**Kick-off: transforming robot truck toy**

We need a hand-converted toy for a brand that sells online to parents of children aged three and up. It is a cab-over road tractor with one front and two rear axles, and it becomes a standing robot that still reads as that truck. Most returns in this class say "won't stay together" or "arrived broken", so those two faults come first.

**What it must do**
- Convert both ways by hand, without tools and without taking anything off. One hand-held accessory travels with it in truck form.
- Roll freely as a truck. Picked up by any part, it must not come open. No catch may need more than 12 N.
- As a robot, stand at least 160 mm tall and stay up on a 5° slope. Head, arms and legs must pose and hold their pose.
- Each hand takes the usual 5 mm accessory handle and carries up to 4 g with the arm held out.
- No batteries, light or sound.

**Limits**
- The truck ships in a pocket of 165 x 90 x 85 mm (length, width, height).
- Mass is at most 150 g.
- ASTM F963 for this age: 67 N pull, 136 N press, and drops from 0.9 m. A limb forced past its travel must not end the toy's life.

**Business**
- 200,000 a year.
- Factory cost is to be 4 US dollars, packed, for a 15 dollar shelf price.
- The maker is an injection moulder of toys with hand assembly benches. It has no glue or welding line, and its tools may have side slides but no collapsing cores.

Please come back with a layout, the joints, a making and assembly plan, and an honest list of weak spots.

## Design

Coordinates: x to the truck's left, y from nose to tail, z up from the floor, in mm.

**What the brief asks of the structure**

The toy weighs little: 125 g is 1.2 N, so catches of a few newtons keep it shut. Abuse governs the sections, at 67 N on anything a tester can grip and 136 N on top. A press midway over one axle puts 136 / 2 = 68 N on each wheel; at the deck's edge nearly all of it can fall on one.

**1. The cab stays upright and the deck becomes the legs**

Standing the whole truck on its tail would give at most 165 mm and turn the windscreen to the ceiling. Instead the cab is the chest, and the rear deck splits lengthwise into two legs that swing down from hips at y 26.
- Hip to ankle is 107, the sole is 6 lower, and the crown is 70.9 above the hips. The robot is 184 tall.
- Swung down, the legs show their undersides and screw heads in front, and the toes point back. A waist that turns 180° puts the deck and toes forward.

**2. The arms are the cab's own corners**

Arms stored between the legs lose on width. The gap there is 13, and two 13 mm forearms need 26. The cab would have to grow with the wheels, and the 79.8 over the mirrors would become 92.8, above the limit of 90. So each rear cab corner, with half the spoiler, is an upper arm, and each lower cab side is a forearm with its fist in front. A gooseneck link swings the arm out through the cab's back. The gap between the calves stows the blaster.

**3. The head hangs under a roof hatch**

A head that slides up would leave its crown or a hole in the roof. A hatch that turns half round on 4 mm trunnions shows a closed roof one way and the head the other. It is 7.4 thick and centred on its axis, so either face ends flush. The head swings through the open back once the arms are out.

**4. The plastic is the brake**

There are 17 hand-moved joints. A rubber ring in each would add 17 pieces to a toy of 59, and the cost aim rules that out. Four kinds of pivot serve instead:
- **Snap ball** (hips, shoulders): a 7 mm acetal ball between slit ABS jaws that stand 0.12 into it. A forced limb pops off and snaps back.
- **Snap peg** (elbows): a slit acetal eye on a 6 mm peg.
- **Shut-in journal** (waist, hatch, neck, forearm swivels): a post closed in between two shells.
- **Pinned hinge** (shoulder swing, knees, ankles): a 2 mm steel pin pressed into one piece and tight in a 1.9 land of the other.

Gravity needs little. The holding values are estimates at nominal sizes, still to be tested.

| Joint | Needed, N m | Expected |
|---|---|---|
| Shoulder | 19 g (arm and accessory) at 58 mm: 0.011 | 0.08 |
| Elbow | 8.5 g at 30 mm: 0.003 | 0.035 |
| Forearm swivel | the same 0.003 | 0.015 |
| Hip | 24 g at 107 mm: 0.025 | 0.1 |
| Knee | 19 g at 50 mm: 0.009 | 0.05 |
| Ankle, each | 1.2 N at the heel's end, 21 mm, over two: 0.013 | 0.045 |

Waist, neck and shoulder swing turn about upright axes and carry no weight in torque. The waist and hatch click at both ends of their half turn.

The fist grips by a spring too. Draft narrows so long a hole by 0.4: one that began at 5.0 would end at 4.6 and stop a 5 mm handle part way. The hole therefore runs from 5.45 to 5.08, and a leaf in the fist's open side stands 0.2 into the handle's way. It presses with about 1.7 N. At a friction of 0.3 on two sides that holds 1 N, and 4 g weighs 0.04 N.

**5. Truck form rests on catches, not on friction**

Friction eases with wear, and a loose truck comes back as a return. The folded limbs therefore have catches; only the feet stay on friction:
- The right deck half snaps over a beaded tab of the left. Parting the legs by 4° frees it.
- With the deck closed, a lug on each thigh lies in a groove of the pelvis, so the hips cannot swing.
- Each forearm snaps over a rail on the torso.
- A moulded leaf holds each shoulder link, and a tongue holds each knee straight.

The feet need a catch too, which isn't in the model yet: held by one foot, wheels up, the truck loads that ankle with about 1.2 N x 80 mm = 0.1 N m, against 0.045 expected.

**6. Each wheel has its own pin**

The legs part, so no axle can run across the rear. Each 22 mm wheel turns on a headed pin in a stub axle, with 0.25 play on the diameter. The pin stops on the floor of its hole, which leaves 0.3 end play without a gauge. The stub axles are 6 across and hide in the wheels. At 4.8, a press on the deck would bring the rear ones to 41 MPa, and ABS yields at 42 to 45. Bending stress falls with the cube of the diameter, here to 41 x (4.8 / 6)³ = 21 MPa. Nearly all 136 N on one wheel would double that to about 42, so they must be thicker still. The front wheels hang on angle-section legs of the torso back, braced by webs from the screw tubes.

**7. Materials**
- **ABS** for shells and limbs: tough, stiff enough at 1.5 walls to stay light, and coloured in the pellet, so red, blue, grey and silver need no paint.
- **Acetal** for pelvis, shoulder and elbow links: it slides on ABS without galling.
- **Polycarbonate**, 1.2 thick, for the smoked glazing, which must survive a thumb. Flanges behind the windscreen's long edges stiffen it.
- **Polypropylene** for wheels and blaster: cheap, tough and slippery on steel.

**Making**
- 36 mouldings from 28 shapes. At 200,000 a year injection tools pay back, and they form the springs, catches and stops at no extra cost per piece.
- Draft is mostly 0.6 to 1°. Ribs are about 1.2.
- Torso back: two slides form the stub axles and a third the shoulder pin holes. Pelvis: two slides hollow the balls and a third the post.
- Lower front: a straight pull.
- Ball sockets: without collapsing cores, their lips must spring off the core; to be proved with the toolmaker.
- Lamps and grille: studs, staked with heat, since there is no glue line.
- 12 pins in two lengths, cold headed from C10C steel.
- Bought: 11 thread-forming screws, all 2.3 x 8, so one driver setting serves the bench.
- There are no cables or boards.

**Assembly**
1. Pin thigh to calf, screw on the shin, pin the foot. Clip the blaster to the right calf.
2. Snap both legs onto the pelvis.
3. Close face and helmet round the hatch's neck with one screw.
4. Pin the shoulder links into the torso back and lay the pelvis in its half bearing.
5. Lay each elbow link in its upper arm, screw on the cover, snap on the forearm.
6. Stake lamps and grille to the lower front. Set the cab on it, then slide in glazing and head from behind.
7. Add the torso back and drive four screws, all from behind.
8. Push the arms onto their balls.
9. Press on the wheels with the stub axles backed.

Service for the owner is snapping a limb back on. The screws let the factory rework a bad toy.

**Check against the brief**

| Target | Verdict |
|---|---|
| Pocket 165 x 90 x 85 | Met: 150.0 x 79.8 x 75.7, over toes, mirrors and spoiler |
| Robot at least 160 | Met: 184 |
| Mass at most 150 g | Estimated at 125 g; to be weighed |
| Converts with nothing taken off, accessory aboard, no batteries | Met by layout |
| Rolls freely | Running play in every wheel; to be tested |
| Stays shut, catches at most 12 N | Not met at the feet, which lack a catch. The catches are estimated to let go at 4 to 9 N; to be tested |
| Holds poses, 4 g in a 5 mm grip | Torque margins above. The fist's hole is 5.08 at its narrowest, so a full 5 mm handle goes all the way in from above, and the leaf holds 1 N against 0.04 N; to be tested. A handle shorter than 6 doesn't reach the leaf and sits loose. From below, a square-ended handle can stop at the leaf's tip, 10 in |
| Stands on 5° | Estimated 10° with legs leaned back 6°, only 6° forward when bolt upright; to be tested |
| 67 N, 136 N, 0.9 m drops | Not met on paper: three sections have no reserve, see the weak spots. Whether the wheel pins, seated 4.6 deep, hold 67 N must be worked out. To be tested |
| Forced limbs | Hips, shoulders and elbows pop off; the pinned shoulder swings, knees and ankles have only their stops, whose strength is still to be calculated. To be tested |
| 4 dollars | Not costed; a full sum is due before release. Plastic brakes, moulded-in colour, one screw and two pins serve it |

**Weak spots, all still open**
- The feet have no catch in truck form yet, and friction alone can't hold the truck by one foot.
- An arm should leave its ball at about 50 N, and a leg at about 7 N sideways at the foot, both below the 67 N pull. They go back on, but the loose limbs must pass the standard too, and the buyer must say whether 7 N is enough.
- ABS yields at 42 to 45 MPa. Estimates reach 44 in a front axle leg pulled along its axle, 42 under the hatch trunnions with 136 N on the head, and about 42 in a rear stub axle with nearly all 136 N on its wheel. None has reserve, and a break could leave a child with a sharp edge or a loose steel pin. All three must be made thicker before release, until the sums stay well clear of yield, and the first shots must be tried there. That costs a little mass. The leg stands 0.4 from its wheel and 1 from the swinging hip, so where it can grow has to be worked out. The shoulders must move down to make room for the trunnions' seats, as their links pass only 0.2 under them. The model doesn't have these changes yet: it still has the three thin sections and the shoulders at their present height.
- Jaw grips of about 0.1 are close to mould scatter. The core pins need tuning, and the joints will ease with age. How much grip creep and wear leave has to be found before release.
- The bumper stays on the chest, so a leg swings only 40° forward and the robot cannot sit. The buyer has yet to be asked about that.

design.py (build123d, millimetres) builds the pieces and their assembly, and ends with product, the parts list, where each made piece names the folder of its shop programs. Its other words: bodies: what moves as one, the first standing still; joins: how the copies of a body hold; joints: a tree, each at 0 in the pose drawn; stops: copies that meet at the end of a range; followers: pushed along until they touch; rolls: how it runs on the floor; order: each copy with the way it comes from, and how far; show: about six seconds of the product at work; along: threaded on before the wire is fixed; limbs: a latch, tab or flap that bends as part of its piece; yearly: how many are made in a year; spec: the ratings, loads, sizes and flows of such a product; drives: what moves each axis; tools: tool points with their payload. Part 1 of 3:

FILE: design.py
"""Transforming robot truck, drawn in truck form: x to its left, y from nose to tail, z up."""
import math
from functools import cache

from build123d import *


ARC = "arc"  # outlines are lists of (u, v), (u, v, corner radius) or (u, v, ARC), a point that an arc passes through

# Moulding and fits
WALL, RIB = 1.5, 1.2
DRAFT, FINE = 1, 0.6  # on walls; on ribs, bores and cab panels
LINE_W, LINE_DEEP = 0.45, 0.35  # panel lines
LEAD, BREAK = 0.3, 0.5  # lead-in chamfers; radius on edges that a hand touches
PLAY, GAP, BORE_PLAY = 0.1, 0.2, 0.2  # round a nested piece; between faces that pass each other; on a journal's diameter
SLIT = 1.1  # beside a moulded spring
STUD_D, STUD_HEAD = 2, [(1.8, 0), (1.8, 0.6), (1.3, 1.1), (0, 1.1)]  # heat-staked studs
PIN_D, PIN_HEAD_D, PIN_HEAD_H, SHORT_PIN, LONG_PIN = 2, 3.8, 1.1, 8, 14  # shanks
KNURL_HOLE, RUNNING_HOLE = 1.97, 2.25  # a pin's seat and a wheel's bore; the knurl, 2.2 across, is not drawn
SCREW_D, PILOT_D, BOSS_D, CLEAR_D, SINK_D = 2.3, 1.9, 4.6, 2.5, 5.2  # thread-forming screws
SCREW_HEAD_D, SCREW_HEAD_H, SCREW_L = 4.4, 1.9, 8
PORT_D = 5  # the 5 mm accessory port of action figures

# Pivots. The plastic itself is the brake: sprung jaws are drawn as moulded, a little into what they grip
BALL_D, BALL_NECK_D, BALL_TIP, BALL_CORE_D = 7, 4.8, 3, 2.2  # acetal snap balls of hips and shoulders
BALL_GRIP, BALL_LIP, BALL_THROAT = 0.12, 0.35, 1.6  # how far a jaw and its lip stand into the ball; from the centre to the lip's end
EYE_D, EYE_LAND, EYE_RELIEF_D = 1.9, 1.5, 2.1  # shoulder swing, knee and ankle: a short land of the eye is tight on the pin
POST_D, POST_FLANGE_D = 5.5, 8  # neck and forearm swivel
NECK_GRIP, NECK_SLIT, STEM_GRIP, ELBOW_GRIP = (0.11, 0.04), 2, 0.11, 0.1  # the neck's in the face and in the helmet

# Axes
WHEEL_R, WHEEL_X, AXLES = 11, 22.5, (30, 95, 120)
PANEL_Y, PANEL_Z = 23, 68  # head panel and neck
SWING_X, SWING_Y, SHOULDER_Z, LINK_REACH = 26.5, 23, 59, 15.6  # shoulder
ELBOW_X, ELBOW_Y, ELBOW_Z = 24, 43.5, 31  # forearm swivel and elbow
LEG_X, HIP_X, HIP_Y, HIP_Z = 14, 10.5, 26, 18.5  # middle of a leg; waist and hips
KNEE_Y, KNEE_Z, ANKLE_Y, ANKLE_Z = 88.7, 17, 133, 14.2
PITCH_X, PITCH_Y = SWING_X - LINK_REACH, 41  # the shoulder's ball
HIP_RANGE, KNEE_RANGE = 130, 60  # the bumper stays on the chest, so the robot's leg swings 40 forward and 90 back
UNTAB, SPREAD, ARM_LIFT, ARM_TWIST = 4, 12, 20, 10  # a leg is parted so far to free its tabs; side travel of the balls
STANCE = 84  # hips and ankles of the standing robot: its weight is then over the middle of its feet
ARM_SLIDE = 7.4  # an arm is pushed this far onto its ball

# Cab; front views give the left half
SIDE, BACK, CAB_BOW = 31.5, 36, 96.6  # half width, rear seam, y of the centre of the curved front
CAB_REAR = [(32, 39.4, 1.8), (32, 66), (30.6, 69.9, ARC), (28.3, 71.8)]
CAB_FORE = [(31.6, 39.8, 1.8), (31.6, 63.5), (30.2, 68.6, ARC), (27.2, 71.4)]
CAB_NOSE = [(4.6, 36), (1.6, 42.2), (2.4, 65), (3.1, 68.4), (5.7, 75)]
CAB_PLAN = [(20, -2.2), (31.2, 8.2, 5), (31.6, 45)]
CAB_CORNER = [(30.4, 36.5), (32, 34.9), (32, 36.5)]  # the seam is bevelled so that the arm can swing out
SCREEN = [(28.3, 43.3, 3.5), (28.6, 63.7)]
VISOR_NOSE = [(2.4, 62), (1, 63.2, ARC), (0.5, 65), (1.4, 67, ARC), (3.4, 68.4), (4.4, 68.4), (4.4, 62)]
VISOR = [(28, 63.9, 0.8), (28.5, 62.2, 0.6), (30.5, 62.2, 1), (30.5, 68.6, 2.6)]
SIDE_WINDOW = [(18.8, 53.4), (37, 53.2), (37, 63.9), (18.8, 63.7)]
DOOR_PANELS = [[(17, 43.1), (35.2, 43.1), (35.2, 51.6), (17, 51.6)], [(18.8, 63), (35.2, 63), (35.2, 65.2), (19.3, 65.2, 0.8)]]
DOOR_X = 31
MIRROR = [(34.1, 45.6, 1), (39.9, 45.4, 1.2), (39.9, 62.2, 1.5), (35.8, 63.8, 1.5), (34.1, 63.4, 0.8)]
MIRROR_FRONT, MIRROR_WEB_Y = 12, 13.4
MIRROR_BACK = [(31.25, 16.9), (32.1, 16.3), (37, 14.7), (45, 14.4)]  # it thickens toward its root
MIRROR_WEB, MIRROR_ROD_X, MIRROR_STALKS, STALK_D = (30.5, 34.6, 47.6, 61.4), 33.2, (48.8, 60.2), 1.8
MIRROR_LINE = [(34.3, 49), (37.4, 49.6), (38, 56.6), (40, 56.8)]
HATCH = [(12, 9.85, 0.8), (12.3, 37)]
FINGER_NOTCH, NOTCH_Z = [(3.5, 7.6, 2), (6, 10.2)], 70.8
CAB_FLOOR_GAP, CAB_EAR_Y, CAB_EAR = [(15.3, 17.5), (15.6, 37)], (16, 17.5), (7.2, 15, 31.7, 40.5)
TOP_SCREW, TOP_BOSS_Y, BELLY_SCREW = (20.5, 67.5), 17, (11.5, 35)
TRUNNION_D, TRUNNION_X, TRUNNION_SEAT = 4, (14.7, 16.6), (65.2, 22)  # the cab's part of the seat: its underside and rear end
HATCH_CATCH = [(15, -2.5), (14.1, -1.2), (14.1, -0.65), (14.4, 0), (14.1, 0.65), (14.1, 1.2), (15, 1.4)]  # a groove level with the panel's axis
HATCH_CATCH_R = 9.8  # one begins this far before the axis and one as far behind it

# Glazing
GLASS, GLASS_GAP, GLASS_Z, GLASS_END = 1.2, 0.08, (42.3, 64.9), 20.2
GLASS_FLANGE = [(20, 9.5, 10), (30, 14), (30, 0)]  # seen from above; one lies behind each long edge of the windscreen
PANE = [(28.7, 18.95), (30.9, 18.95), (31.1, 34.9), (29.9, 34.9), (29.72, GLASS_END), (28.7, GLASS_END)]
WIPER_X, WIPER_H = (-24, 2), 0.45
WIPER = [[(0, 45.6), (22, 46)], [(0.8, 44), (5, 44.4), (11, 45.6)]]

# Lower front: bumper and belly
BUMPER_BOW, BUMPER_END, BUMPER_WALL = 113.4, 16, 1.8
BUMPER = [(31.8, 5.5, 1.2), (31.8, 19.2), (30.3, 20.7)]
BUMPER_NOSE = [(3, 3), (0.4, 6.6), (0.4, 19.2), (4.2, 23)]
BUMPER_PLAN = [(24, -2.4), (33, 7.6), (33, 25)]
LAMP = [(14.4, 7.8, 1), (27.4, 7.6, 2), (29, 17.9, 1.5), (17.2, 18, 2)]
LAMP_LINES = [[(14, 9.4), (22.5, 9.2), (24, 9.8)], [(27.2, 18), (25.4, 11), (29, 11.2)]]
BUMPER_RECESSES = [[(8.5, 16.3), (9.7, 15), (12.3, 15), (13.4, 17.5)], [(12.4, 8.8), (11.5, 10.9), (7, 10.9), (6.3, 12.9)]]
RECESS_DEEP, TOW_NOTCH, TOW_NOTCH_Y = 0.8, [(0.4, 19), (0.5, 17.9), (1.8, 17.9), (2.2, 21.5)], 1.9
BELLY_X, BELLY_Y, BELLY_Z, BELLY_FLANGE_X = 17.3, 4.9, (25.3, 39.3), 21.5
APRON_Z, GUSSET_Y, HIP_ROOM_X, LEG_ROOM = 19.4, 13, 19.3, (21.6, 6.8, 4, 9)  # room for the hips to turn
WAIST_D, WAIST_FLANGE_D, WAIST_FLANGE_H, WAIST_CORE_D, WAIST_Z = 8, 14, 2.4, 4, (31.4, 33)
WAIST_BRIDGE = [(-6.2, 26), (-4.8, 26), (-4.8, WAIST_Z[0]), (4.8, WAIST_Z[0]),
                (4.8, 26), (6.2, 26), (6.2, WAIST_Z[1]), (-6.2, WAIST_Z[1])]  # the upper bearing of the waist
LAMP_SET_BACK, LAMP_SEAT, LAMP_STUD, LAMP_STUD_Y = 0.1, 1.5, (22, 13), 5.8  # seat and stud

# Grille
GRILLE_BASE, GRILLE_FACE = [(16.3, 20.8, 0.8), (17.5, 39.2, 0.8)], [(12.6, 21, 0.8), (14.2, 39, 0.8)]
GRILLE_NOSE, GRILLE_FACE_Y, GRILLE_LAND = [(1.8, 20), (1.8, 36.3), (3.6, 39.6)], 1.5, 0.9
GRILLE_SLOTS, SLOT_H, SLOT_DEEP = ((14.4, 32.6), (13.7, 27.3), (13, 22.1)), 2.6, 0.8  # half width and lower edge
GRILLE_STUDS, GRILLE_STUD_Y, GRILLE_HOLLOW = ((-4.6, 36), (4.6, 36), (0, 29)), BELLY_Y + 1.3, (2.5, 12, 23, 32)

# Torso back
LINK_STOP_X = 27.55
AXLE_LEG_OUTSIDE = [(22.1, 7.5), (22.1, 23.2), (21.5, 23.9), (21.5, 39.2)]
AXLE_LEG = [(19, 7.5), *AXLE_LEG_OUTSIDE, (19.9, 39.2), (19.9, 26.9), (19, 26)]
AXLE_FLANGE, AXLE_FLANGE_Y = [(15, 26.5), (15, 15), (18, 7.5), (20.5, 7.5), (20.5, 26.5)], 32.6  # makes an angle section of each leg
AXLE_BRACE_X = BELLY_SCREW[0], AXLE_LEG[-2][0]  # two webs run down from each belly screw's tube, to the floor and to the leg's root
LEAF_ROOT_X, LEAF_ROOM_Z = 23, 52.4
BACK_PLATE = [(15, 25.3), *AXLE_FLANGE[1:3], *AXLE_LEG_OUTSIDE, (15.3, 39.2), (15.3, 41.1), (29.6, 41.1), (29.6, 67.2), (27.6, 70.1), (12.2, 70.1),
              (12.2, 63.1), (LINK_STOP_X, 63.1), (LINK_STOP_X, 54.9), (LEAF_ROOT_X, 54.9), (LEAF_ROOT_X, LEAF_ROOM_Z), (8.7, LEAF_ROOM_Z), (8.7, 48.5, 2)]
WINDOW_EAR, WINDOW_EAR_Y = (29, 31.1, 53.4, 63.7), 35.1
SHELVES, SHELF_Y, LINK_STOP, LINK_STOP_Y = ((17, 29.6, 63.1, 65), (LEAF_ROOT_X, 29.6, LEAF_ROOM_Z, 54.9)), 20.4, (LINK_STOP_X, 29.6, 54, 64), 26.5
SCREW_CHANNEL, TRUNNION_BLOCK = (16.8, 24.2, 63.5, 70.1), (TRUNNION_X[0], 17.4, 63.1, 70)
AXLE_LEG_FOOT = [(25.5, 10), (28.5, 7), (25.5, 7)]
BACK_RIB, BACK_RIB_Y = (12.4, 13.6, 38, LEAF_ROOM_Z), 29.5
SWING_LEAF = [(13.1, 53.6), (23.5, 53.6), (23.5, 54.9), (15.6, 54.9), (14.2, 55.65), (13.9, 55.65), (13.1, 54.85)]  # clicks behind the link
CROSS_RIB = (-29.4, 29.4, 44.8, 46)  # the head swings over it
WAIST_TONGUE, WAIST_NOSE_Z = (-5, 5, 34.1, 44.5), 36.2  # cut out of the plate; its nose clicks into the pelvis at 0 and 180 degrees
WAIST_NOTCH = [(0, 6.55), (1, 7.55), (1, 9), (-1, 9), (-1, 7.55)]  # from the waist's axis
LOCK_TAB, LOCK_TAB_Y = [(21, 0.7), (22.6, 0.7), (23.05, 1.02), (23.3, 1.02), (24.2, 0.55)], 26.5  # a beaded rail, level with the elbow
BACK_VENTS, BACK_VENT_X = (27.6, 29.2, 30.8), 7

# Head panel and head; the head is drawn upright over the panel's axis
PANEL_X, PANEL_HALF, PANEL_H = 11.8, 12.7, 3.7
PANEL_ARM, PANEL_ARM_Y = [(12.4, -2.1), (13.6, -2.1), (13.95, -1), (14.55, 0), (13.95, 1), (13.6, 2.1), (12.4, 2.1)], (-2, -11)  # stop and click
HEAD_FLOOR_Z, HEAD_COLLAR_Z = 6.8, 8.7
HEAD = [(4.6, PANEL_H, 0.8), (6.9, 7.5, 2), (6.9, 17, 3), (3.6, 20.6, 2)]
HEAD_DEPTH, HEAD_ROUND, HEAD_SCREW_Z, HEAD_SCREW_Y = (4.8, 7.2), 1.5, 13, 3.2
HEAD_ROOM = [(5.6, HEAD_COLLAR_Z, 0.6), (5.6, 16.5, 2), (3, 19.3, 1)]
HEAD_EAR, HEAD_EAR_Y = [(6.2, 8), (8.2, 9.5, 0.8), (8.2, 21.2, 0.5), (6.8, 21.2, 0.5), (6.2, 16)], 1.8
CREST = [(0.9, 15.2), (1.5, 21.4, 0.5)]
FACE_RECESS = [(2.2, 5.6), (4, 8.5), (4.3, 14), (1, 13.6)]
MASK, EYE = [(1.6, 5.6), (3.3, 8.4), (3.3, 10.2), (0.6, 11.2)], [(0.8, 11.9), (3.4, 12), (3.7, 13.2), (1, 12.9)]

# Shoulder and elbow links
LINK_H, LINK_HUB_D, LINK_HUB_H, LINK_LEG, LINK_ARM_W, LINK_END_Y = 7.8, 6, 8.3, (-3, 1), 5, 34
ELBOW_T, ELBOW_EYE_R, ELBOW_NECK, STEM_SEAT, ELBOW_SLIT_END = 4, 5.3, 4, 3, 6.5
ELBOW_PEG_D, ELBOW_CORE_D, ELBOW_BEAD = 6, 2.4, [(0, 0), (0.24, 1.1), (0.24, 1.3), (-0.3, 2.7)]  # the bead: over the peg, and past the eye

# Upper arm
ARM_FRONT, ARM_END, ARM_Z = 36.8, 60, 39.6
ARM = [(17, ARM_Z, 1), (SIDE, ARM_Z, 0.8), (SIDE, 76), (0.15, 76), (0.15, 50.4, 1), (17, 50.4)]
ARM_SIDE = [(36, 39), (50, 39), (50.2, 46.3), (57, 50.6), (57, 55), (58.6, 57.3, 1.5), (59.2, 73.8, 1.5), (57.2, 75.4, 1.5), (46, 75.7), (36, 75.9)]
ARM_HEEL = [(47.5, 39), (51, 39), (51, 42.6), (49.2, 40.5, ARC)]
ARM_STEP, ARM_STEP_Y = ((28.6, 33, 38, 54), (28.4, 33, 38, 57.9)), (50.15, 60)
SPOILER_FRONT = [(36, 67.5), (42.4, 67.6), (46.1, 77), (36, 77)]
ROOF_STRIP, ROOF_STRIP_END = [(0.45, 66), (31.3, 66), (31.3, 67.7), (30.3, 70.2, ARC), (28.3, 71.9), (0.45, 71.9)], 46
SPOILER_SCOOP, SPOILER_SCOOP_Y = (-1, 15.6, 71.95, 77), 45
SPOILER_WELL, SPOILER_LIP_Y, ARM_BACK = (1.8, 29.8, 71.7, 77), 47.2, 57
SPOILER_RIDGES, RIDGE = (8, 14.5, 21), [(47, 71), (56.5, 71), (56.5, 72.2), (54, 74), (47, 75.3)]
ARM_ROOM = [(18.5, ARM_Z + STEM_SEAT), (30, ARM_Z + STEM_SEAT), (30, 67.3), (27.7, 70.3), (1.8, 70.3), (1.8, 51.9), (18.5, 51.9)]
ARM_ROOM_Y, ARM_LOFT = (48.5, 55.5), [(2, 52.1), (27, 52.1), (27, 58), (29.7, 59), (29.7, 67.2), (27.6, 70.1), (2, 70.1)]
ARM_RAMP, ARM_RAMP_X = [(48, 47), (55.4, 51.6), (55.4, 53), (48, 53)], (18.65, 26.9)
SOCKET_D, SOCKET_Y, SOCKET_BORE_D, SOCKET_WELL = 10.8, (38.6, 49.5), 4.6, (8, 51.5)  # its mouth and the root of its jaws; the well's size and floor
COVER_HOLE_D, COVER_SCREW, COVER_SEAT_Y, COVER_RIB_Z = 9.4, (22.8, 49.5), 39.2, 57  # the last is the top of the rib on the screw's boss
COVER_PADS = (13, 16, 66, 69), (19, 21.5, 43, 45.3)  # they rest on the torso in truck form

# Forearm
FOREARM = [(7.7, 39.1), (3.8, 35.6), (3.8, 23.6), (7, 21.2), (18.5, 21.2), (22.5, 24.6), (35.7, 24.6), (40.3, 18), (41.9, 12.2),
           (51.2, 12.2, 1), (51.2, 38.3, 5.7)]
FOREARM_PLAN = [(18.5, 5.2), (20.3, 3.9), (28.9, 4.9), (SIDE, 8), (SIDE, 55), (18.5, 55)]
FIST_X, FOREARM_X, WRIST_Y, SKIRT_Z = 18.5, 22, 16.9, 23.8
FOREARM_EDGE = [(30, 39.4), (32, 37.4), (32, 39.4)]
KNUCKLE = [(21, 4.6), (21, 3.9), (29.3, 4.1), (32.6, 7), (32.6, 8.2), (31.3, 12.2), (30.5, 12.2), (30.5, 8), (28.5, 5.6)]
KNUCKLE_Z, KNUCKLE_WELL = (25.1, 34.2), [(20, 3), (31.7, 3), (31.6, 6.6), (30.8, 7.3), (28.7, 5), (20, 4.1)]
ARCH = [(15.8, 21.4), (18.4, 21.4), (22.4, 24.8), (35.8, 24.8), (40.4, 18.3), (41.5, 19.4), (36.8, 26.9), (21.3, 26.9)]
TANK, RELIEF = [(42, 12.6), (50.7, 12.6, 0.9), (50.7, 24.7), (42, 24.7)], 1.2
HANDLE = [(28.8, 32.2, 0.4), (33.6, 32.2, 0.4), (33.6, 33.2, 0.4), (28.8, 33.2, 0.4)]
FOREARM_PANELS = [[(15, 22.5), (21.3, 27.6), (21.8, 27.6), (21.8, 34.4), (15, 34.4)], [(39.5, 24.3), (41.6, 20.8), (41.6, 24.3)]]
FOREARM_LINES = [[(32.3, 39.2), (33.1, 36), (47.3, 36), (48.6, 34.5), (48.6, 24.9)], [(26.5, 34.6), (38.2, 34.6), (36.9, 27.3)],
                 [(9.2, 39.2), (10, 36.3), (12.3, 34.6), (15.2, 34.6)], [(14.9, 23), (14.9, 20.8)]]
TANK_LINE = [(43.8, 14.7), (49.4, 23)]
FIST_HOLE, FINGERS = (25.8, 13.3), (26, 29.7, 33.4)  # it takes the blaster's ribbed grip
FIST_MOUTH_D, FIST_SLOT = 5.45, (2, 37.8)  # so wide that draft leaves over 5 at the far end; the slot's half width and top
FIST_LEAF = (1.2, 22.2, 23.6, 31.8, 38.4)  # half width, back, front, tip and root
FIST_NOSE = [(22.8, 35.2), (23.65, 32.5), (23.65, 31.6), (22.8, 31.6)]  # it stands 0.2 into a 5 mm handle
LOCK_JAW = [(30.5, 0.95), (22.95, 1.05), (22.65, 0.8), (22.45, 0.8), (22, 1.15), (22, 2.05), (30.5, 2.15)]  # one of two that snap over the rail
LOCK_JAW_Y, ELBOW_BOSS_D = (25.5, 32.5), 8.4

# Pelvis, from the hip axis
PELVIS_X, PELVIS_HALF, PELVIS_TAIL = 5.5, 5.5, (13.5, -2.6, 5.4)  # the tail's end, underside and top
PELVIS = [(PELVIS_X, -5.5, 0.8), (PELVIS_X, BELLY_Z[0] - 1.5 * PLAY - HIP_Z, 0.8)]
HIP_LUG, HIP_LUG_Y = [(4.9, -0.4), (5.9, -1.5), (7.5, -1.5), (7.5, 1.5), (5.9, 1.5), (4.9, 0.4)], (10.5, 13)  # on a thigh; it lies in the tail's groove

# Thigh, from the hip axis in the middle of the leg
HIP_END, HIP_HALF, HIP_BEVEL = [(0, 6.5), (-6.5, 0, ARC), (0, -6.5), (19.5, -6.5), (28, -4.1), (28, 6.5)], 3.5, (1.5, 0.7)
HIP_SLIT_END, HIP_POCKET, HIP_WEB = 8, [(4.8, 2.2, 0.5), (13.5, 2.2, 0.5), (13.5, 4.6, 0.5), (4.8, 4.6, 0.5)], 3  # the socket's jaws
THIGH, THIGH_Y = [(7, -4.2), (7, 4.5), (4, 7.1), (3.9, 8.3)], (20, 51.2)
THIGH_PLAN = [(-7.5, 20), (-0.2, 20), (7.5, 27.5), (7.5, 60), (-7.5, 60)]
THIGH_SIDE = [(19, -5), (60, -5), (60, 7.1), (49.5, 7.1), (48.3, 9), (29, 9), (20, 6), (19, 6)]
THIGH_RIB, THIGH_RIB_X = [(27, 7), (55.5, 6.5), (54, 8.7), (40, 11), (32, 11)], 2
THIGH_COLLAR, THIGH_COLLAR_Y = [(8, -5.2), (8, 4.8), (4.6, 7.1)], (52.5, 56)
THIGH_END, THIGH_END_Y = [(7, -3.5), (7, 4.2), (4, 5.4)], 59.25
KNEE_HALF, KNEE_R, KNEE_STOP = 4.3, 4.2, [(59.6, -0.1), (57.5, -4.4), (59.6, -4.4)]  # the calf lies on the stop at 60 degrees
KNEE_CHEEK, KNEE_THRUST_D, KNEE_SINK = 4.55, 6.4, (4, 3)  # half the calf's slot at the pin; a sink's size and floor
KNEE_BUMP = [(3.5, 0.6), (4.75, -0.75), (4.7, -1.15), (3, -2.2)]  # from the knee's axis; it clicks under the shin's tongue
THIGH_LINES = [[(50, 3.7), (38.9, 3.7), (38.1, 2.9), (38.1, -2.4), (38.9, -3.2), (50, -3.2)], [(39.8, -2.2), (49.5, 2.7)], [(40, 2.4), (49.1, -2.4)]]
THIGH_ROOM = [(-1.5, 15), (-1.5, 21), (5.5, 28), (5.5, 54.6), (2.9, 54.8), (2.9, 58.4), (-2.9, 58.4), (-2.9, 54.8), (-5.5, 54.6), (-5.5, 15)]
THIGH_ROOM_Z = 3.8, 5.6
THIGH_LOFT, THIGH_RIB_ROOM, THIGH_RIB_ROOM_Z = (-2.8, 2.8, 28, 54), (-0.7, 0.7, 31.5, 46), 8.3

# Shin: the deck
DECK = [(11.3, 74), (17, 74), (24.3, 79.5), (29.1, 83.7), (29.1, 129.5, 1), (0.2, 129.5, 1), (0.2, 83), (4, 79.5)]
DECK_Z, DECK_MID = (24, 34.3), 14.2
DECK_SIDE = [(73, 23), (130.5, 23), (130.5, 32), (129, 33.8, ARC), (127, 34.3), (84.5, 34.3), (73, 31.1)]
DECK_EDGE = [(24.3, 34.4), (27.2, 33.6, ARC), (29.3, 31.8), (29.3, 35), (24.3, 35)]
GUARD_Z, GUARD_UNDER = 29.6, [(0, 73), (28, 73), (28, 79.7), (22.5, 79.7), (22.5, 81.2), (24.7, 82.4), (24.7, 85.3), (5.9, 85.3), (5.8, 79.7), (0, 79.7)]
GUARD_ROOM, GUARD_ROOM_Z = [(6.1, 82), (23, 82), (24.5, 82.8), (24.5, 85.2), (6.1, 85.2)], 32
GUARD_PANEL, GUARD_STUDS, GUARD_STUD_D = [(12.4, 76), (16, 76), (19.5, 81), (19.5, 84), (8.9, 84), (8.9, 81)], (21, 81), 1.5
MUDGUARD_UNDER = [(82.6, 20.2), (84, 20), (87.2, 22.8, 3), (127.6, 22.8, 3), (130.4, 20.2), (131.6, 20.9)]
MUDGUARD_TOP, MUDGUARD_FRONT = [(128.2, 24, 4), (86.6, 24, 4)], [(79.7, 24)]
MUDGUARD_SECTION = [(25, 19), (30.4, 19), (30.3, 24), (24.9, 24)]
SIDE_RECESS, SIDE_RECESS_X = [(85.3, 24.2), (127.8, 24.2), (127.8, 30.6), (86, 30.6, 1)], 26
RECESS_ROD = [(0, 86.4), (1.1, 86.4), (1.1, 95.4), (0.8, 95.8), (0.8, 111.2), (1.1, 111.6), (1.1, 117.2),
              (1.4, 117.6), (1.4, 122.2), (0.7, 122.8), (0.7, 124), (0, 124)]  # a piston rod: radius and y
ROD_Z, ROD_EYE_Y, ROD_EYE_D, DIMPLE_D = 28.5, 124.8, 2.4, 1.2
DECK_FACET = [(-0.4, 30.7), (3.4, 34.5), (-0.4, 34.5)]  # over the front corner, from its lower edge
DECK_BLOCK, DECK_BLOCK_Z, BLOCK_DRAFT = [(9.8, 89.5, 2.2), (9.8, 109.5, 2.2), (5, 111), (5, 122.5)], 37.3, 24  # from the middle of the shin
REAR_BLOCK, REAR_BLOCK_Z, REAR_CAP = (3, 10, 111.3, 124.6), 38.4, (4.4, 8.2, 114.5, 122.6)
DECK_SPINE, DECK_SPINE_Z, SPINE_LINE = [(4.6, 88, 1.5), (4.6, 122, 1.5)], 38.3, [(2.2, 119), (2.2, 93), (-2.2, 93), (-2.2, 119)]
KNEE_LUG, KNEE_LUG_X = [(85.6, 33), (85.8, 36.6), (88.5, 38.2), (91.5, 38.2), (93, 36), (93, 33)], (4.6, 8.4)
KNEE_DRUM, KNEE_DIMPLES = [(86.3, 33), (86.4, 35), (87.5, 37, ARC), (89.5, 37.8), (90, 33)], (5.8, 89.8)
DECK_ROOM, DECK_ROOM_Z = [(1.7, 83.6), (3, 82.6), (4.4, 82.6), (4.4, 86.9), (24.5, 86.9), (24.5, 127.8), (1.7, 127.8)], 32.6
DECK_LOFT, DECK_LOFT_Z, SHIN_SCREWS = [(7.4, 91.3), (7.4, 108), (3.4, 109.5), (3.4, 113), (8, 113), (8, 121.5)], 35.8, (101.5, 118.5)
KNEE_TONGUE, KNEE_TONGUE_HALF, KNEE_TONGUE_Z = (93, 94.5), 4, (16.7, 30)  # its tip, and where a rib ties it to the screw's boss
SNAP_Y, DECK_TAB_Y, DECK_TAB_H = 95, (108, 120), 2.5  # the halves snap together, and a tab of each lies under the other
SNAP_TAB = [(1, 2.3), (0.2, 2.3), (-0.9, 2), (-1.5, 2.35), (-1.7, 2.35), (-2.8, 1.6)]
SNAP_JAW = [(0.3, 2.4), (0.9, 2), (1.6, 2.4), (4.3, 2.4), (4.3, 3.4), (0.3, 3.4)]
DECK_TAB, DECK_NOTCH, SNAP_SLOT = [(1, 2.3), (0.2, 2.3), (-2.8, 1.6)], 2.7, 4.6  # half the widths of notch and slot

# Calf
CALF_X, CALF = (6.5, 21.5), [(85.3, 24), (85.4, 16, 3.3), (88.3, 11.7), (92, 10.1), (125.5, 10.1), (128, 11.1), (128, 24)]  # underside
CALF_END, KNEE_SLOT_Y, ANKLE_HALF, ANKLE_R, CALF_PORT = 127.5, 94, 2.2, 3, (110, 15.5)
CALF_PLAN = [(CALF_X[0] - 1, 80), (CALF_X[1] + 1, 80), (CALF_X[1] + 1, CALF_END - 0.15), (LEG_X, CALF_END), (CALF_X[0] - 1, CALF_END - 0.15)]
CALF_LEDGE, CALF_LEDGE_X = (100.5, 111, 10.1, 11.3), 2.2  # the stowed blaster lies on it

# Foot, from the ankle axis
FOOT_PLAN, SOLE = [(7.1, -4.5, 0.8), (7.1, 2.1), (13.1, 2.2), (13.1, 17.4, 2.2)], -6
FOOT_SIDE = [(-5, -7), (19, -7), (19, -1), (0.5, 2.7), (-2.5, 3), (-5, 1)]
FOOT_ROUND, FOOT_LINE = 1.6, [(3.7, -4.3), (12.3, -4.7), (12.3, -1.8), (3.7, -0.9)]
FOOT_ROOM = [(11.4, 4.5), (11.4, 15.6, 1)]
HEEL, HEEL_Z = [(5.8, -21, 1.2), (6.1, -11), (6.9, -3)], -4.3  # it lies under the calf in truck form
HEEL_RIB, HEEL_RIB_X = [(-20, -5), (-19, -3.4), (-12.5, -1), (-4, 0.6), (-4, -5)], (3.9, 5.7)  # two; they fold into roofed slots of the calf

# Wheel: (radius, distance from the inner face)
WHEEL_W, HUB_X, WHEEL_PLAY = 9, (4.1, 7.2), 0.15  # end play on each side
STUB_ROOT_X, STUB_D = 20.5, 6  # a stub axle begins here, clear of the folded heel; its diameter at the tip
WHEEL_PIN_X = WHEEL_X + HUB_X[1] + WHEEL_PLAY  # under the pin's head
WHEEL = [(RUNNING_HOLE / 2, HUB_X[0] + LEAD), (RUNNING_HOLE / 2 + LEAD, HUB_X[0]), (2.3, HUB_X[0]), (2.4, 5.7), (6.2, 5.7),
         (7.8, 7.2), (9, 7.2, 0.6), (9.15, 0), (10.85, 0, 1.5), (WHEEL_R, 4.5),
         (10.85, WHEEL_W, 1.8), (8.4, WHEEL_W), (8.3, 8.6), (7.9, 8.6), (7.8, 8.9), (7.3, 8.9), (5.7, HUB_X[1]), (2.8, HUB_X[1]), (2.6, 7.9), (2.15, 7.9),
         (2.05, HUB_X[1]), (RUNNING_HOLE / 2 + GAP, HUB_X[1]), (RUNNING_HOLE / 2, HUB_X[1] - GAP)]
TREADS, TREAD_W, TREAD = 12, 0.8, [(9.3, 10), (9.4, 8.55), (10.1, 8.1), (10.55, 6.6), (12, 6.6), (12, 10)]
INNER_TREAD = [(10.1, -1), (10.2, 0.6), (10.6, 2.2), (12, 2.2), (12, -1)]  # each lies between two of the outer notches
WHEEL_WINDOW, WHEEL_STUD, WHEEL_STUD_D = [(3.2, -1.1), (5.1, -1.9), (5.45, 0, ARC), (5.1, 1.9), (3.2, 1.1)], (6.5, 8.4), 1.1
WHEEL_RIDGE, WHEEL_TURN = [(6, -1.8), (6.7, -2), (7, 0, ARC), (6.7, 2), (6, 1.8), (6.25, 0, ARC)], 75

# Blaster, from its stowing peg
BLASTER = [(-64, -1.8), (-58, -1.8), (-58, -1.3), (-34, -1.3), (-33, -2.9), (-12, -2.9), (-10, -4), (8, -4), (16, -2.9, 1), (16, 3.6, 1),
           (4, 3.6), (2, 4.6), (-18, 4.6), (-20, 3.8), (-33, 3.8), (-34, 2.3), (-58, 2.3), (-58, 2.8), (-64, 2.8)]
BLASTER_T, BLASTER_GRIP, BLASTER_OFF = 2.6, (6.5, -10.5), 5.3
GRIP_RIBS, GRIP_RIB_HALF, GRIP_SLOT = [(2, -10.4), (2.85, -8.9), (2.85, -8.4), (2.2, -6.8)], 0.6, (1, -4.2)  # the grip is split from its tip up to here
STOW_PEG = [(2.4, 1.6), (2.8, 2), (2.8, 2.2), (2.2, 3.5), (0, 3.5)]  # its bead clicks behind the calf's wall
STOW_BEAD_HALF, STOW_SLOT, STOW_NOTCH, STOW_REST, BLASTER_WEB = 1.4, 2, (-3.3, 3.3, -5, 5), (3.3, 4.7, -2.5, 2.5), 0.7
BLASTER_WELLS = [(-63, -59.2, -0.4, 1.4), (-31.5, -21, -0.7, 1.6), (-19, -4.8, -0.6, 2.2), (4.8, 14.5, -1.3, 1.6)]
BLASTER_RIBS = (-54, -49, -44, -39)


# Sketches. Across "x" they lie in (y, z), across "y" in (x, z), across "z" in (x, y).
def spot(axis, at, u, v):
    return Vector({"x": (at, u, v), "y": (u, at, v), "z": (u, v, at)}[axis])


def rect(u0, u1, v0, v1, r=0):
    return [(u0, v0, r), (u1, v0, r), (u1, v1, r), (u0, v1, r)]


def flip(outline):
    return [(-p[0], *p[1:]) for p in reversed(outline)]


def whole(half):
    return half + flip(half)


def under(outline):
    return [(p[0], -p[1], *p[2:]) for p in reversed(outline)]


def level(half):
    return half + under(half)


def pair(outline):
    return outline, flip(outline)


def shift(outline, du, dv=0):
    return [(p[0] + du, p[1] + dv, *p[2:]) for p in outline]


def turned(outline, degrees):
    c, s = math.cos(math.radians(degrees)), math.sin(math.radians(degrees))
    return [(p[0] * c - p[1] * s, p[0] * s + p[1] * c, *p[2:]) for p in outline]


def corners(outline):
    """Each point with the directions that lead to and from it."""
    points = [Vector(p[0], p[1]) for p in outline]
    return [(p, (p - points[k - 1]).normalized(), (points[(k + 1) % len(points)] - p).normalized()) for k, p in enumerate(points)]


def mitre(before, after):
    return Vector(-before.Y - after.Y, before.X + after.X) / (1 + before.dot(after))


def inset(outline, by):
    """The outline moved inward all round; its corner radii follow."""
    hand = math.copysign(1, sum(a[0] * b[1] - a[1] * b[0] for a, b in zip(outline, outline[1:] + outline[:1])))
    moved = []
    for (p, before, after), old in zip(corners(outline), outline):
        q, r = p + mitre(before, after) * by * hand, old[2] if len(old) > 2 else 0
        if r and r != ARC:
            r = max(r - by * hand * math.copysign(1, before.cross(after).Z), 0.15)
        moved.append((q.X, q.Y, r))
    return moved


def stroke(path, width=LINE_W):
    """The outline of a line of that width."""
    ends = corners(path)
    ends[0], ends[-1] = (ends[0][0], ends[0][2], ends[0][2]), (ends[-1][0], ends[-1][1], ends[-1][1])
    left, right = ([p + mitre(a, b) * w for p, a, b in ends] for w in (width / 2, -width / 2))
    return [(p.X, p.Y) for p in left + right[::-1]]


def sketch(axis, at, outline):
    chain = []
    for (p, before, after), point in zip(corners(outline), outline):
        r = point[2] if len(point) > 2 else 0
        if r and r != ARC:
            half = math.acos(before.dot(after)) / 2
            middle = p + (after - before).normalized() * r * (1 / math.cos(half) - 1)
            chain += [(p - before * r * math.tan(half), False), (middle, True), (p + after * r * math.tan(half), False)]
        else:
            chain.append((p, r == ARC))
    chain = [(spot(axis, at, p.X, p.Y), on_arc) for p, on_arc in chain]
    edges = []
    for (a, a_on_arc), (b, on_arc), (c, _) in zip(chain, chain[1:] + chain[:1], chain[2:] + chain[:2]):
        if not a_on_arc:
            edges.append(Edge.make_three_point_arc(a, b, c) if on_arc else Edge.make_line(a, b))
    return Face(Wire(edges))


# Features, for use inside BuildPart
def lean(depth, draft=FINE):
    return abs(depth) * math.tan(math.radians(draft))


def pad(axis, start, end, *outlines, draft=0, mode=Mode.ADD):
    """Extrudes the outlines from start to end; with draft they lean inward on the way."""
    for outline in outlines:
        if draft:
            loft([sketch(axis, start, outline), sketch(axis, end, inset(outline, lean(end - start, draft)))], ruled=True, mode=mode)
        else:
            extrude(sketch(axis, start, outline), abs(end - start), dir=spot(axis, end - start, 0, 0).normalized(), mode=mode)


def pocket(axis, start, end, *outlines, draft=0):
    pad(axis, start, end, *outlines, draft=draft, mode=Mode.SUBTRACT)


def trim(axis, start, end, outline, draft=0):
    pad(axis, start, end, outline, draft=draft, mode=Mode.INTERSECT)


def blend(axis, *sections, mode=Mode.ADD):
    """A ruled loft through (place, outline) sections."""
    loft([sketch(axis, at, outline) for at, outline in sections], ruled=True, mode=mode)


def cushion(axis, start, end, *outlines, draft, r=BREAK):
    """A drafted pad with its far edges rounded."""
    for outline in outlines:
        with BuildPart() as block:
            pad(axis, start, end, outline, draft=draft)
            fillet(block.faces().sort_by(Axis((0, 0, 0), spot(axis, end - start, 0, 0)))[-1].edges(), r)
        add(block.part)


def slab(axis, half, outline, draft=DRAFT):
    """Extrudes both ways from a parting plane through the origin."""
    edge = inset(outline, lean(half, draft))
    blend(axis, (-half, edge), (0, outline), (half, edge))


def turn(axis, centre, profile, mode=Mode.ADD):
    """Revolves (radius, place along the axis) about the line through centre."""
    u, v = centre
    if axis == "x":
        face = sketch("y", u, [(p[1], v + p[0], *p[2:]) for p in profile])
    elif axis == "y":
        face = sketch("x", u, [(p[1], v + p[0], *p[2:]) for p in profile])
    else:
        face = sketch("y", v, [(u + p[0], *p[1:]) for p in profile])
    revolve(face, Axis(spot(axis, 0, u, v), spot(axis, 1, 0, 0)), mode=mode)


def boss(axis, centre, root, tip, d, draft=FINE, lead=0, mode=Mode.ADD):
    """A round post, d across at its tip."""
    end = [(d / 2, tip - math.copysign(lead, tip - root)), (d / 2 - lead, tip)] if lead else [(d / 2, tip)]
    turn(axis, centre, [(0, root), (d / 2 + lean(tip - root, draft), root), *end, (0, tip)], mode)


def stud(centre, root, seat, blank):
    """A stud along y: straight as moulded, or with its head staked down on the seat."""
    r = STUD_D / 2
    head = sum((b[1] - a[1]) * (a[0] ** 2 + a[0] * b[0] + b[0] ** 2) / 3 for a, b in zip(STUD_HEAD, STUD_HEAD[1:]))
    end = [(r, head / r ** 2), (0, head / r ** 2)] if blank else [(r, 0), *STUD_HEAD]
    turn("y", centre, [(0, root), (r, root), *shift(end, 0, seat)])


def hole(axis, centre, mouth, floor, d, draft=0, lead=0, far_lead=0):
    """A round hole, d across at its mouth, with lead-in chamfers."""
    way, r = math.copysign(1, floor - mouth), d / 2 - lean(floor - mouth, draft)
    start = [(d / 2 + lead, mouth), (d / 2, mouth + way * lead)] if lead else [(d / 2, mouth)]
    end = [(r, floor - way * far_lead), (r + far_lead, floor)] if far_lead else [(r, floor)]
    turn(axis, centre, [(0, mouth), *start, *end, (0, floor)], Mode.SUBTRACT)


def pilot(axis, centre, mouth, floor):
    hole(axis, centre, mouth, floor, PILOT_D, FINE, LEAD)


def ball_stud(axis, centre, root, at):
    """A ball on a straight neck; a core pin hollows it from the tip."""
    way, r, neck = math.copysign(1, at - root), BALL_D / 2, BALL_NECK_D / 2
    turn(axis, centre, [(0, root - way), (neck, root - way), (neck, at - way * math.sqrt(r ** 2 - neck ** 2)), (r, at, ARC),
                        (math.sqrt(r ** 2 - BALL_TIP ** 2), at + way * BALL_TIP), (0, at + way * BALL_TIP)])
    hole(axis, centre, at + way * BALL_TIP, at - way * WALL, BALL_CORE_D, DRAFT)


def ball_socket(axis, centre, at, mouth):
    """The seat in an upper and a lower jaw. Their lips fade out toward the slit, so the ball passes by opening the jaws alone."""
    (u, v), way, r = centre, math.copysign(1, mouth - at), BALL_D / 2
    for s in (1, -1):
        with BuildPart(mode=Mode.PRIVATE) as seat:
            turn(axis, (u, v - s * BALL_GRIP), [(0, at - r), (r, at, ARC), (0, at + r)])
            lip, flare = r + PLAY, abs(mouth - at) - BALL_THROAT
            turn(axis, (u, v - s * (BALL_LIP + PLAY)), [(0, at), (lip, at), (lip, at + way * BALL_THROAT), (lip + flare / 2, mouth), (0, mouth)])
            trim("z", v, v + s * BALL_D, rect(-60, 60, -60, 60))
        add(seat.part, mode=Mode.SUBTRACT)


def jaw_slit(mouth, root):
    """The slit between two jaws, with a round root."""
    r = SLIT / 2
    return [(mouth, r + lean(root - mouth)), (root - r, r), (root, 0, ARC), (root - r, -r), (mouth, -r - lean(root - mouth))]


def tight_eye(axis, centre, middle, half):
    """The eye of a pinned hinge: a wider bore leads from each end to the land that grips the pin."""
    side = [(EYE_D / 2, EYE_LAND / 2), (EYE_RELIEF_D / 2, EYE_LAND / 2 + LEAD), (EYE_RELIEF_D / 2, half - LEAD), (EYE_RELIEF_D / 2 + LEAD, half), (0, half)]
    turn(axis, centre, shift(level(side), 0, middle), Mode.SUBTRACT)


def lines(axis, face, way, *paths):
    """Panel lines in a face that looks toward way (1 or -1)."""
    pocket(axis, face + way, face - way * LINE_DEEP, *map(stroke, paths))


def bow(profile, centre, mode=Mode.ADD):
    """Sweeps a (y, z) profile across the truck, round an upright axis at y = centre."""
    axis = Axis((0, centre, 0), (0, 0, 1))
    revolve(sketch("x", 0, profile).rotate(axis, -40), axis, 80, mode=mode)


def behind(nose, by=0):
    """The (y, z) profile of all that lies behind a nose line."""
    return shift(nose, by) + [(55, nose[-1][1]), (55, nose[0][1])]


def relief(nose, centre, front, back, *outlines):
    """The outlines as a layer on a curved front, from front to back behind its nose line."""
    with BuildPart() as layer:
        pad("y", -3, 15, *outlines)
        bow(shift(nose, front) + shift(nose, back)[::-1], centre, Mode.INTERSECT)
    return layer.part


def flanged_post(root, floor):
    """An upright journal; its flange stands just off the floor that keeps it in."""
    foot = floor + math.copysign(1.5 * PLAY, floor - root)
    top = foot + math.copysign(WALL, floor - root)
    turn("z", (0, 0), [(0, root), (POST_D / 2, root), (POST_D / 2, foot), (POST_FLANGE_D / 2, foot), (POST_FLANGE_D / 2, top), (0, top)])


def mirrored(part):
    with BuildPart() as other:
        mirror(part, about=Plane.YZ)
    return other.part


def upright(y):
    return [(y, 0), (y, 45)]


# Torso
def cab_form(wall, glazed=False):
    """The cab's outside, moved inward by wall; glazed: its front and sides only."""
    with BuildPart() as form:
        pad("z", 37, 74, inset(whole(CAB_PLAN), wall))
        bow(behind(CAB_NOSE, wall), CAB_BOW, Mode.INTERSECT)
        if not glazed:
            blend("y", (BACK + wall / 100, inset(whole(CAB_REAR), wall)), (0, inset(whole(CAB_FORE), wall)), mode=Mode.INTERSECT)
    return form.part


@cache
def make_cab():
    """Upper cab and the robot's chest, with visor, mirrors and the seats of the head panel."""
    with BuildPart() as visor:
        bow(VISOR_NOSE, CAB_BOW)
        trim("y", 12, -1, whole(VISOR))
    with BuildPart() as room:
        add(cab_form(WALL))
        x, z = TOP_SCREW
        for s in (1, -1):
            boss("y", (s * x, z), 0, TOP_BOSS_Y, BOSS_D - lean(4), mode=Mode.SUBTRACT)
        pocket("y", 0, TOP_BOSS_Y, *pair(rect(x - WALL, x + WALL, z, 73)), draft=FINE)
        pocket("y", TRUNNION_SEAT[1], 0, *pair(rect(*TRUNNION_X, TRUNNION_SEAT[0] + 0.1, 73)), draft=-FINE)
        pocket("y", PANEL_Y - HATCH_CATCH_R, 0, *pair(shift(HATCH_CATCH, 0, PANEL_Z)))
    with BuildPart() as mirrors:
        back = MIRROR_BACK[0][1]
        blend("y", (back, MIRROR), (MIRROR_FRONT + 0.6, inset(MIRROR, 0.05)), (MIRROR_FRONT, inset(MIRROR, 0.6)))
        pad("y", MIRROR_WEB_Y, back, rect(*MIRROR_WEB))
        boss("z", (MIRROR_ROD_X, MIRROR_WEB_Y + 0.1), *MIRROR_STALKS, RIB, 0)
        for z in MIRROR_STALKS:
            boss("x", (MIRROR_WEB_Y - 0.1, z), MIRROR_WEB[0], MIRROR_WEB[1], STALK_D, 0)
        lines("y", MIRROR_FRONT, -1, MIRROR_LINE)
        pocket("z", 40, 70, MIRROR_BACK + [(45, back + 1), (MIRROR_BACK[0][0], back + 1)])
    with BuildPart() as cab:
        add(cab_form(0))
        pocket("z", 38, 72, *pair(CAB_CORNER))
        pocket("y", 0, 9, whole(SCREEN))
        add(visor.part)
        add(room.part, mode=Mode.SUBTRACT)
        add([mirrors.part, mirrored(mirrors.part)])
        for s in (1, -1):
            pocket("x", s * 29, s * 33, SIDE_WINDOW)
            pocket("x", s * DOOR_X, s * 33, *DOOR_PANELS)
            pilot("y", (s * TOP_SCREW[0], TOP_SCREW[1]), TOP_BOSS_Y, TOP_BOSS_Y - 9)
        pocket("z", 69, 73, whole(HATCH))
        pocket("z", NOTCH_Z, 73, whole(FINGER_NOTCH))
        # the front of the trunnions' seats; the roof is their top, and the torso back their floor
        r = (TRUNNION_D + BORE_PLAY) / 2
        hole("x", (PANEL_Y, PANEL_Z), -TRUNNION_X[1] - 1, TRUNNION_X[1] + 1, 2 * r)
        # the belly screws pass through two ears under the floor
        pocket("z", 38, 42, whole(CAB_FLOOR_GAP))
        pad("y", *CAB_EAR_Y, *pair(rect(*CAB_EAR)))
        for s in (1, -1):
            hole("y", (s * BELLY_SCREW[0], BELLY_SCREW[1]), *CAB_EAR_Y, CLEAR_D)
    return cab.part


def glazing_room():
    """Behind the glass. It leaves two flanges with rounded roots, which stiffen the windscreen against a thumb."""
    inside = cab_form(WALL + GLASS_GAP + GLASS, True)
    with BuildPart() as between:
        add(inside)
        trim("y", GLASS_END, 0, rect(-SIDE, SIDE, GLASS_Z[0] + GLASS, GLASS_Z[1] - GLASS), FINE)
        rims = between.faces().filter_by(lambda f: abs(f.normal_at().Z) > 0.9).edges()
        fillet(rims.filter_by(lambda e: e.center().Y < GLASS_END - 1), BREAK)
    with BuildPart() as room:
        add(inside)
        pocket("z", 30, 80, whole(GLASS_FLANGE))
        add(between.part)
    return room.part


@cache
def make_glazing():
    """Windscreen with wipers and both side windows; it slides into the cab from behind."""
    with BuildPart() as pane:
        pad("z", 50, 66, PANE)
        trim("x", 28, 32, inset(SIDE_WINDOW, 1.5 * PLAY))
    wipers = [stroke(shift(path, x), 0.7) for x in WIPER_X for path in WIPER]
    with BuildPart() as glazing:
        add(cab_form(WALL + GLASS_GAP, True))
        trim("y", GLASS_END, 0, rect(-SIDE, SIDE, *GLASS_Z), FINE)
        add([pane.part, mirrored(pane.part)])
        add(relief(CAB_NOSE, CAB_BOW, WALL - WIPER_H, WALL + 0.5, *wipers))
        add(glazing_room(), mode=Mode.SUBTRACT)
    return glazing.part


def bumper_form(wall, front):
    with BuildPart() as form:
        pad("y", BUMPER_END + wall / 100, 0, inset(whole(BUMPER), wall), draft=FINE)
        bow(behind(BUMPER_NOSE, front), BUMPER_BOW, Mode.INTERSECT)
        trim("z", 0, 25, inset(whole(BUMPER_PLAN), wall))
    return form.part

def belly_rooms(mode=Mode.SUBTRACT):
    """What the core takes out of the lower front, above and below the belly's floor."""
    x, floor, end = BELLY_X - WALL, BELLY_Z[0], HIP_Y + 1
    pad("y", end, GRILLE_STUD_Y, rect(-x, x, floor + RIB, 42), rect(-x, x, 17, floor), draft=FINE, mode=mode)
    pad("y", end, GUSSET_Y, rect(-HIP_ROOM_X, HIP_ROOM_X, 17, floor), draft=FINE, mode=mode)
    pad("y", end, LEG_ROOM[1], rect(-LEG_ROOM[0], LEG_ROOM[0], *LEG_ROOM[2:]), draft=FINE, mode=mode)


@cache
def make_lower_front():
    """Bumper and belly, with the front half of the waist's bearing."""
    nose = upright(BUMPER_NOSE[1][0])
    with BuildPart() as front:
        add(bumper_form(0, 0))
        pad("y", HIP_Y, BELLY_Y, rect(-BELLY_X, BELLY_X, APRON_Z, BELLY_Z[1]), draft=FINE)
        add(bumper_form(WALL, BUMPER_WALL), mode=Mode.SUBTRACT)
        pad("y", HIP_Y, HIP_Y - WALL, rect(-BELLY_FLANGE_X, BELLY_FLANGE_X, *BELLY_Z))
        belly_rooms()
        pad("y", 1.5, 3.2, rect(-3.4, 3.4, 17, 19.6))
        pocket("y", -1, TOW_NOTCH_Y, whole(TOW_NOTCH))
        add(relief(nose, BUMPER_BOW, -1, RECESS_DEEP, *map(whole, BUMPER_RECESSES)), mode=Mode.SUBTRACT)
        add(relief(nose, BUMPER_BOW, LAMP_SEAT, LAMP_SEAT + RIB, *pair(inset(LAMP, -0.9))))
        add(relief(nose, BUMPER_BOW, -1, LAMP_SEAT, *pair(LAMP)), mode=Mode.SUBTRACT)
        pad("y", HIP_Y, BELLY_Y + 1, WAIST_BRIDGE, draft=-FINE)
        hole("z", (0, HIP_Y), BELLY_Z[0] - 1, WAIST_Z[1] + 1, WAIST_D + BORE_PLAY)
        for s in (1, -1):
            lamp, screw = (s * LAMP_STUD[0], LAMP_STUD[1]), (s * BELLY_SCREW[0], BELLY_SCREW[1])
            boss("y", lamp, LAMP_STUD_Y - 1.1, LAMP_STUD_Y, BOSS_D, 0)
            hole("y", lamp, 0, LAMP_STUD_Y, STUD_D + GAP)
            boss("y", screw, BELLY_Y + 1, CAB_EAR_Y[0], BOSS_D)
            pilot("y", screw, CAB_EAR_Y[0], BELLY_Y + 2)
        for place in GRILLE_STUDS:
            hole("y", place, BELLY_Y, GRILLE_STUD_Y, STUD_D + GAP, lead=LEAD)
    return front.part


@cache
def make_lamp_left(blank=False):
    """It lies on the floor of its pocket in the bumper, and is staked behind it."""
    nose = upright(BUMPER_NOSE[1][0])
    with BuildPart() as lamp:
        add(relief(nose, BUMPER_BOW, LAMP_SET_BACK, LAMP_SEAT, inset(LAMP, 1.5 * PLAY)))
        add(relief(nose, BUMPER_BOW, -1, LAMP_SET_BACK + LINE_DEEP, *map(stroke, LAMP_LINES)), mode=Mode.SUBTRACT)
        stud(LAMP_STUD, LAMP_STUD_Y - 2.3, LAMP_STUD_Y, blank)
    return lamp.part


@cache
def make_grille(blank=False):
    slots = [whole([(x - 1.6, z, 1), (x, z + SLOT_H * 0.7), (x, z + SLOT_H)]) for x, z in GRILLE_SLOTS]
    with BuildPart() as grille:
        blend("y", (BELLY_Y, whole(GRILLE_BASE)), (BELLY_Y - GRILLE_LAND, inset(whole(GRILLE_BASE), 0.02)), (GRILLE_FACE_Y, whole(GRILLE_FACE)))
        bow(behind(GRILLE_NOSE), BUMPER_BOW, Mode.INTERSECT)
        add(relief(upright(GRILLE_NOSE[0][0]), BUMPER_BOW, -1, SLOT_DEEP, *slots), mode=Mode.SUBTRACT)
        pocket("y", BELLY_Y, BELLY_Y - 0.6, *pair(rect(*GRILLE_HOLLOW, 1)), draft=20)
        for place in GRILLE_STUDS:
            stud(place, BELLY_Y - 0.5, GRILLE_STUD_Y, blank)
    return grille.part


def screw_wells(mode=Mode.SUBTRACT):
    """The four wells in the torso back that take the screw heads."""
    (x, z), r = TOP_SCREW, SINK_D / 2 + 0.1
    well = [(x - r, 72), (x - r, z), (x, z - r, ARC), (x + r, z), (x + r, 72)]
    pad("y", BACK, TOP_BOSS_Y + WALL, *pair(well), draft=FINE, mode=mode)
    for s in (1, -1):
        boss("y", (s * BELLY_SCREW[0], BELLY_SCREW[1]), BACK, CAB_EAR_Y[1] + WALL, SINK_D - 0.2, mode=mode)


@cache
def make_torso_back():
    """Closes the cab, and carries the head panel, the shoulder pins, the rear half of the waist's bearing, the front wheels and the catches."""
    inside = BACK - WALL
    with BuildPart() as back:
        pad("y", BACK, inside, whole(BACK_PLATE))
        pad("y", BACK, WINDOW_EAR_Y, *pair(rect(*WINDOW_EAR)))
        for shelf in SHELVES:
            pad("y", inside, SHELF_Y, *pair(rect(*shelf)), draft=FINE)
        pad("y", inside, BACK_RIB_Y, *pair(rect(*BACK_RIB)), rect(*CROSS_RIB), draft=FINE)
        pad("y", BACK, BACK_RIB_Y, *pair(SWING_LEAF), draft=FINE)
        pad("y", inside, LINK_STOP_Y, *pair(rect(*LINK_STOP)), draft=FINE)
        pocket("z", SHELVES[1][3], SHELVES[0][2], *pair([(LINK_STOP_X - BREAK, BACK - 1), (LINK_STOP_X + BREAK, BACK), (LINK_STOP_X - BREAK, BACK)]))
        pad("y", inside, TOP_BOSS_Y, *pair(rect(*SCREW_CHANNEL)), draft=FINE)
        # the trunnions' seats, and the grooves that keep the head up
        pad("y", inside, TRUNNION_SEAT[1] + PLAY, *pair(rect(*TRUNNION_BLOCK)), draft=FINE)
        r = (TRUNNION_D + BORE_PLAY) / 2
        seat = [(PANEL_Y - r, PANEL_Z - r - PLAY), (PANEL_Y, PANEL_Z - r), (PANEL_Y + r, PANEL_Z, ARC), (PANEL_Y + 0.8 * r, PANEL_Z + 0.6 * r),
                (PANEL_Y + 0.8 * r, PANEL_Z + r + 1), (PANEL_Y - r, PANEL_Z + r + 1)]
        pocket("x", -SCREW_CHANNEL[0], SCREW_CHANNEL[0], seat)
        pad("y", inside, PANEL_Y + HATCH_CATCH_R, *pair(shift(HATCH_CATCH, 0, PANEL_Z)))
        # floor, waist bearing and the legs that carry the front wheels
        pad("y", inside, HIP_Y, rect(1 - BELLY_FLANGE_X, BELLY_FLANGE_X - 1, BELLY_Z[0], BELLY_Z[0] + WALL), *pair(AXLE_LEG), draft=FINE)
        pad("y", inside, AXLE_FLANGE_Y, *pair(AXLE_FLANGE))
        for x in AXLE_BRACE_X:
            pad("y", inside, HIP_Y, *pair(stroke([BELLY_SCREW, (x, BELLY_Z[0] + WALL / 2)], RIB)), draft=FINE)
        pad("y", HIP_Y, inside, WAIST_BRIDGE, draft=-FINE)
        pocket("x", -23, 23, AXLE_LEG_FOOT)
        hole("z", (0, HIP_Y), BELLY_Z[0] - 1, WAIST_Z[1] + 1, WAIST_D + BORE_PLAY)
        x0, x1, z0, z1 = WAIST_TONGUE
        pocket("y", BACK, inside, [(x0, z1), (x0, z0), (x1, z0), (x1, z1), (x1 + SLIT, z1), (x1 + SLIT, z0 - 1), (x0 - SLIT, z0 - 1), (x0 - SLIT, z1)])
        pad("z", z0, WAIST_NOSE_Z, shift(WAIST_NOTCH, 0, HIP_Y - PLAY / 2))
        pad("y", LOCK_TAB_Y, BACK, *pair(shift(level(LOCK_TAB), 0, ELBOW_Z)), draft=-FINE)
        for s in (1, -1):
            screw = (s * BELLY_SCREW[0], BELLY_SCREW[1])
            boss("y", screw, inside, CAB_EAR_Y[1], SINK_D + 2)
            hole("y", screw, 15, 20, CLEAR_D)
            hole("y", (s * TOP_SCREW[0], TOP_SCREW[1]), 15, 20, CLEAR_D)
            hole("z", (s * SWING_X, SWING_Y), SHELVES[0][3], SHELVES[1][2], KNURL_HOLE, lead=LEAD)
            stub_axle(AXLES[0], s)
        screw_wells()
        lines("y", BACK, 1, *([(-BACK_VENT_X, z), (BACK_VENT_X, z)] for z in BACK_VENTS))
    return back.part


def stub_axle(y, s=1):
    """The boss that a wheel's pin is pressed into; the pin stops on the hole's floor, which sets the wheel's end play."""
    tip = WHEEL_X + HUB_X[0] - WHEEL_PLAY
    boss("x", (y, WHEEL_R), s * STUB_ROOT_X, s * tip, STUB_D, DRAFT)
    hole("x", (y, WHEEL_R), s * tip, s * (WHEEL_PIN_X - SHORT_PIN), KNURL_HOLE, lead=LEAD)
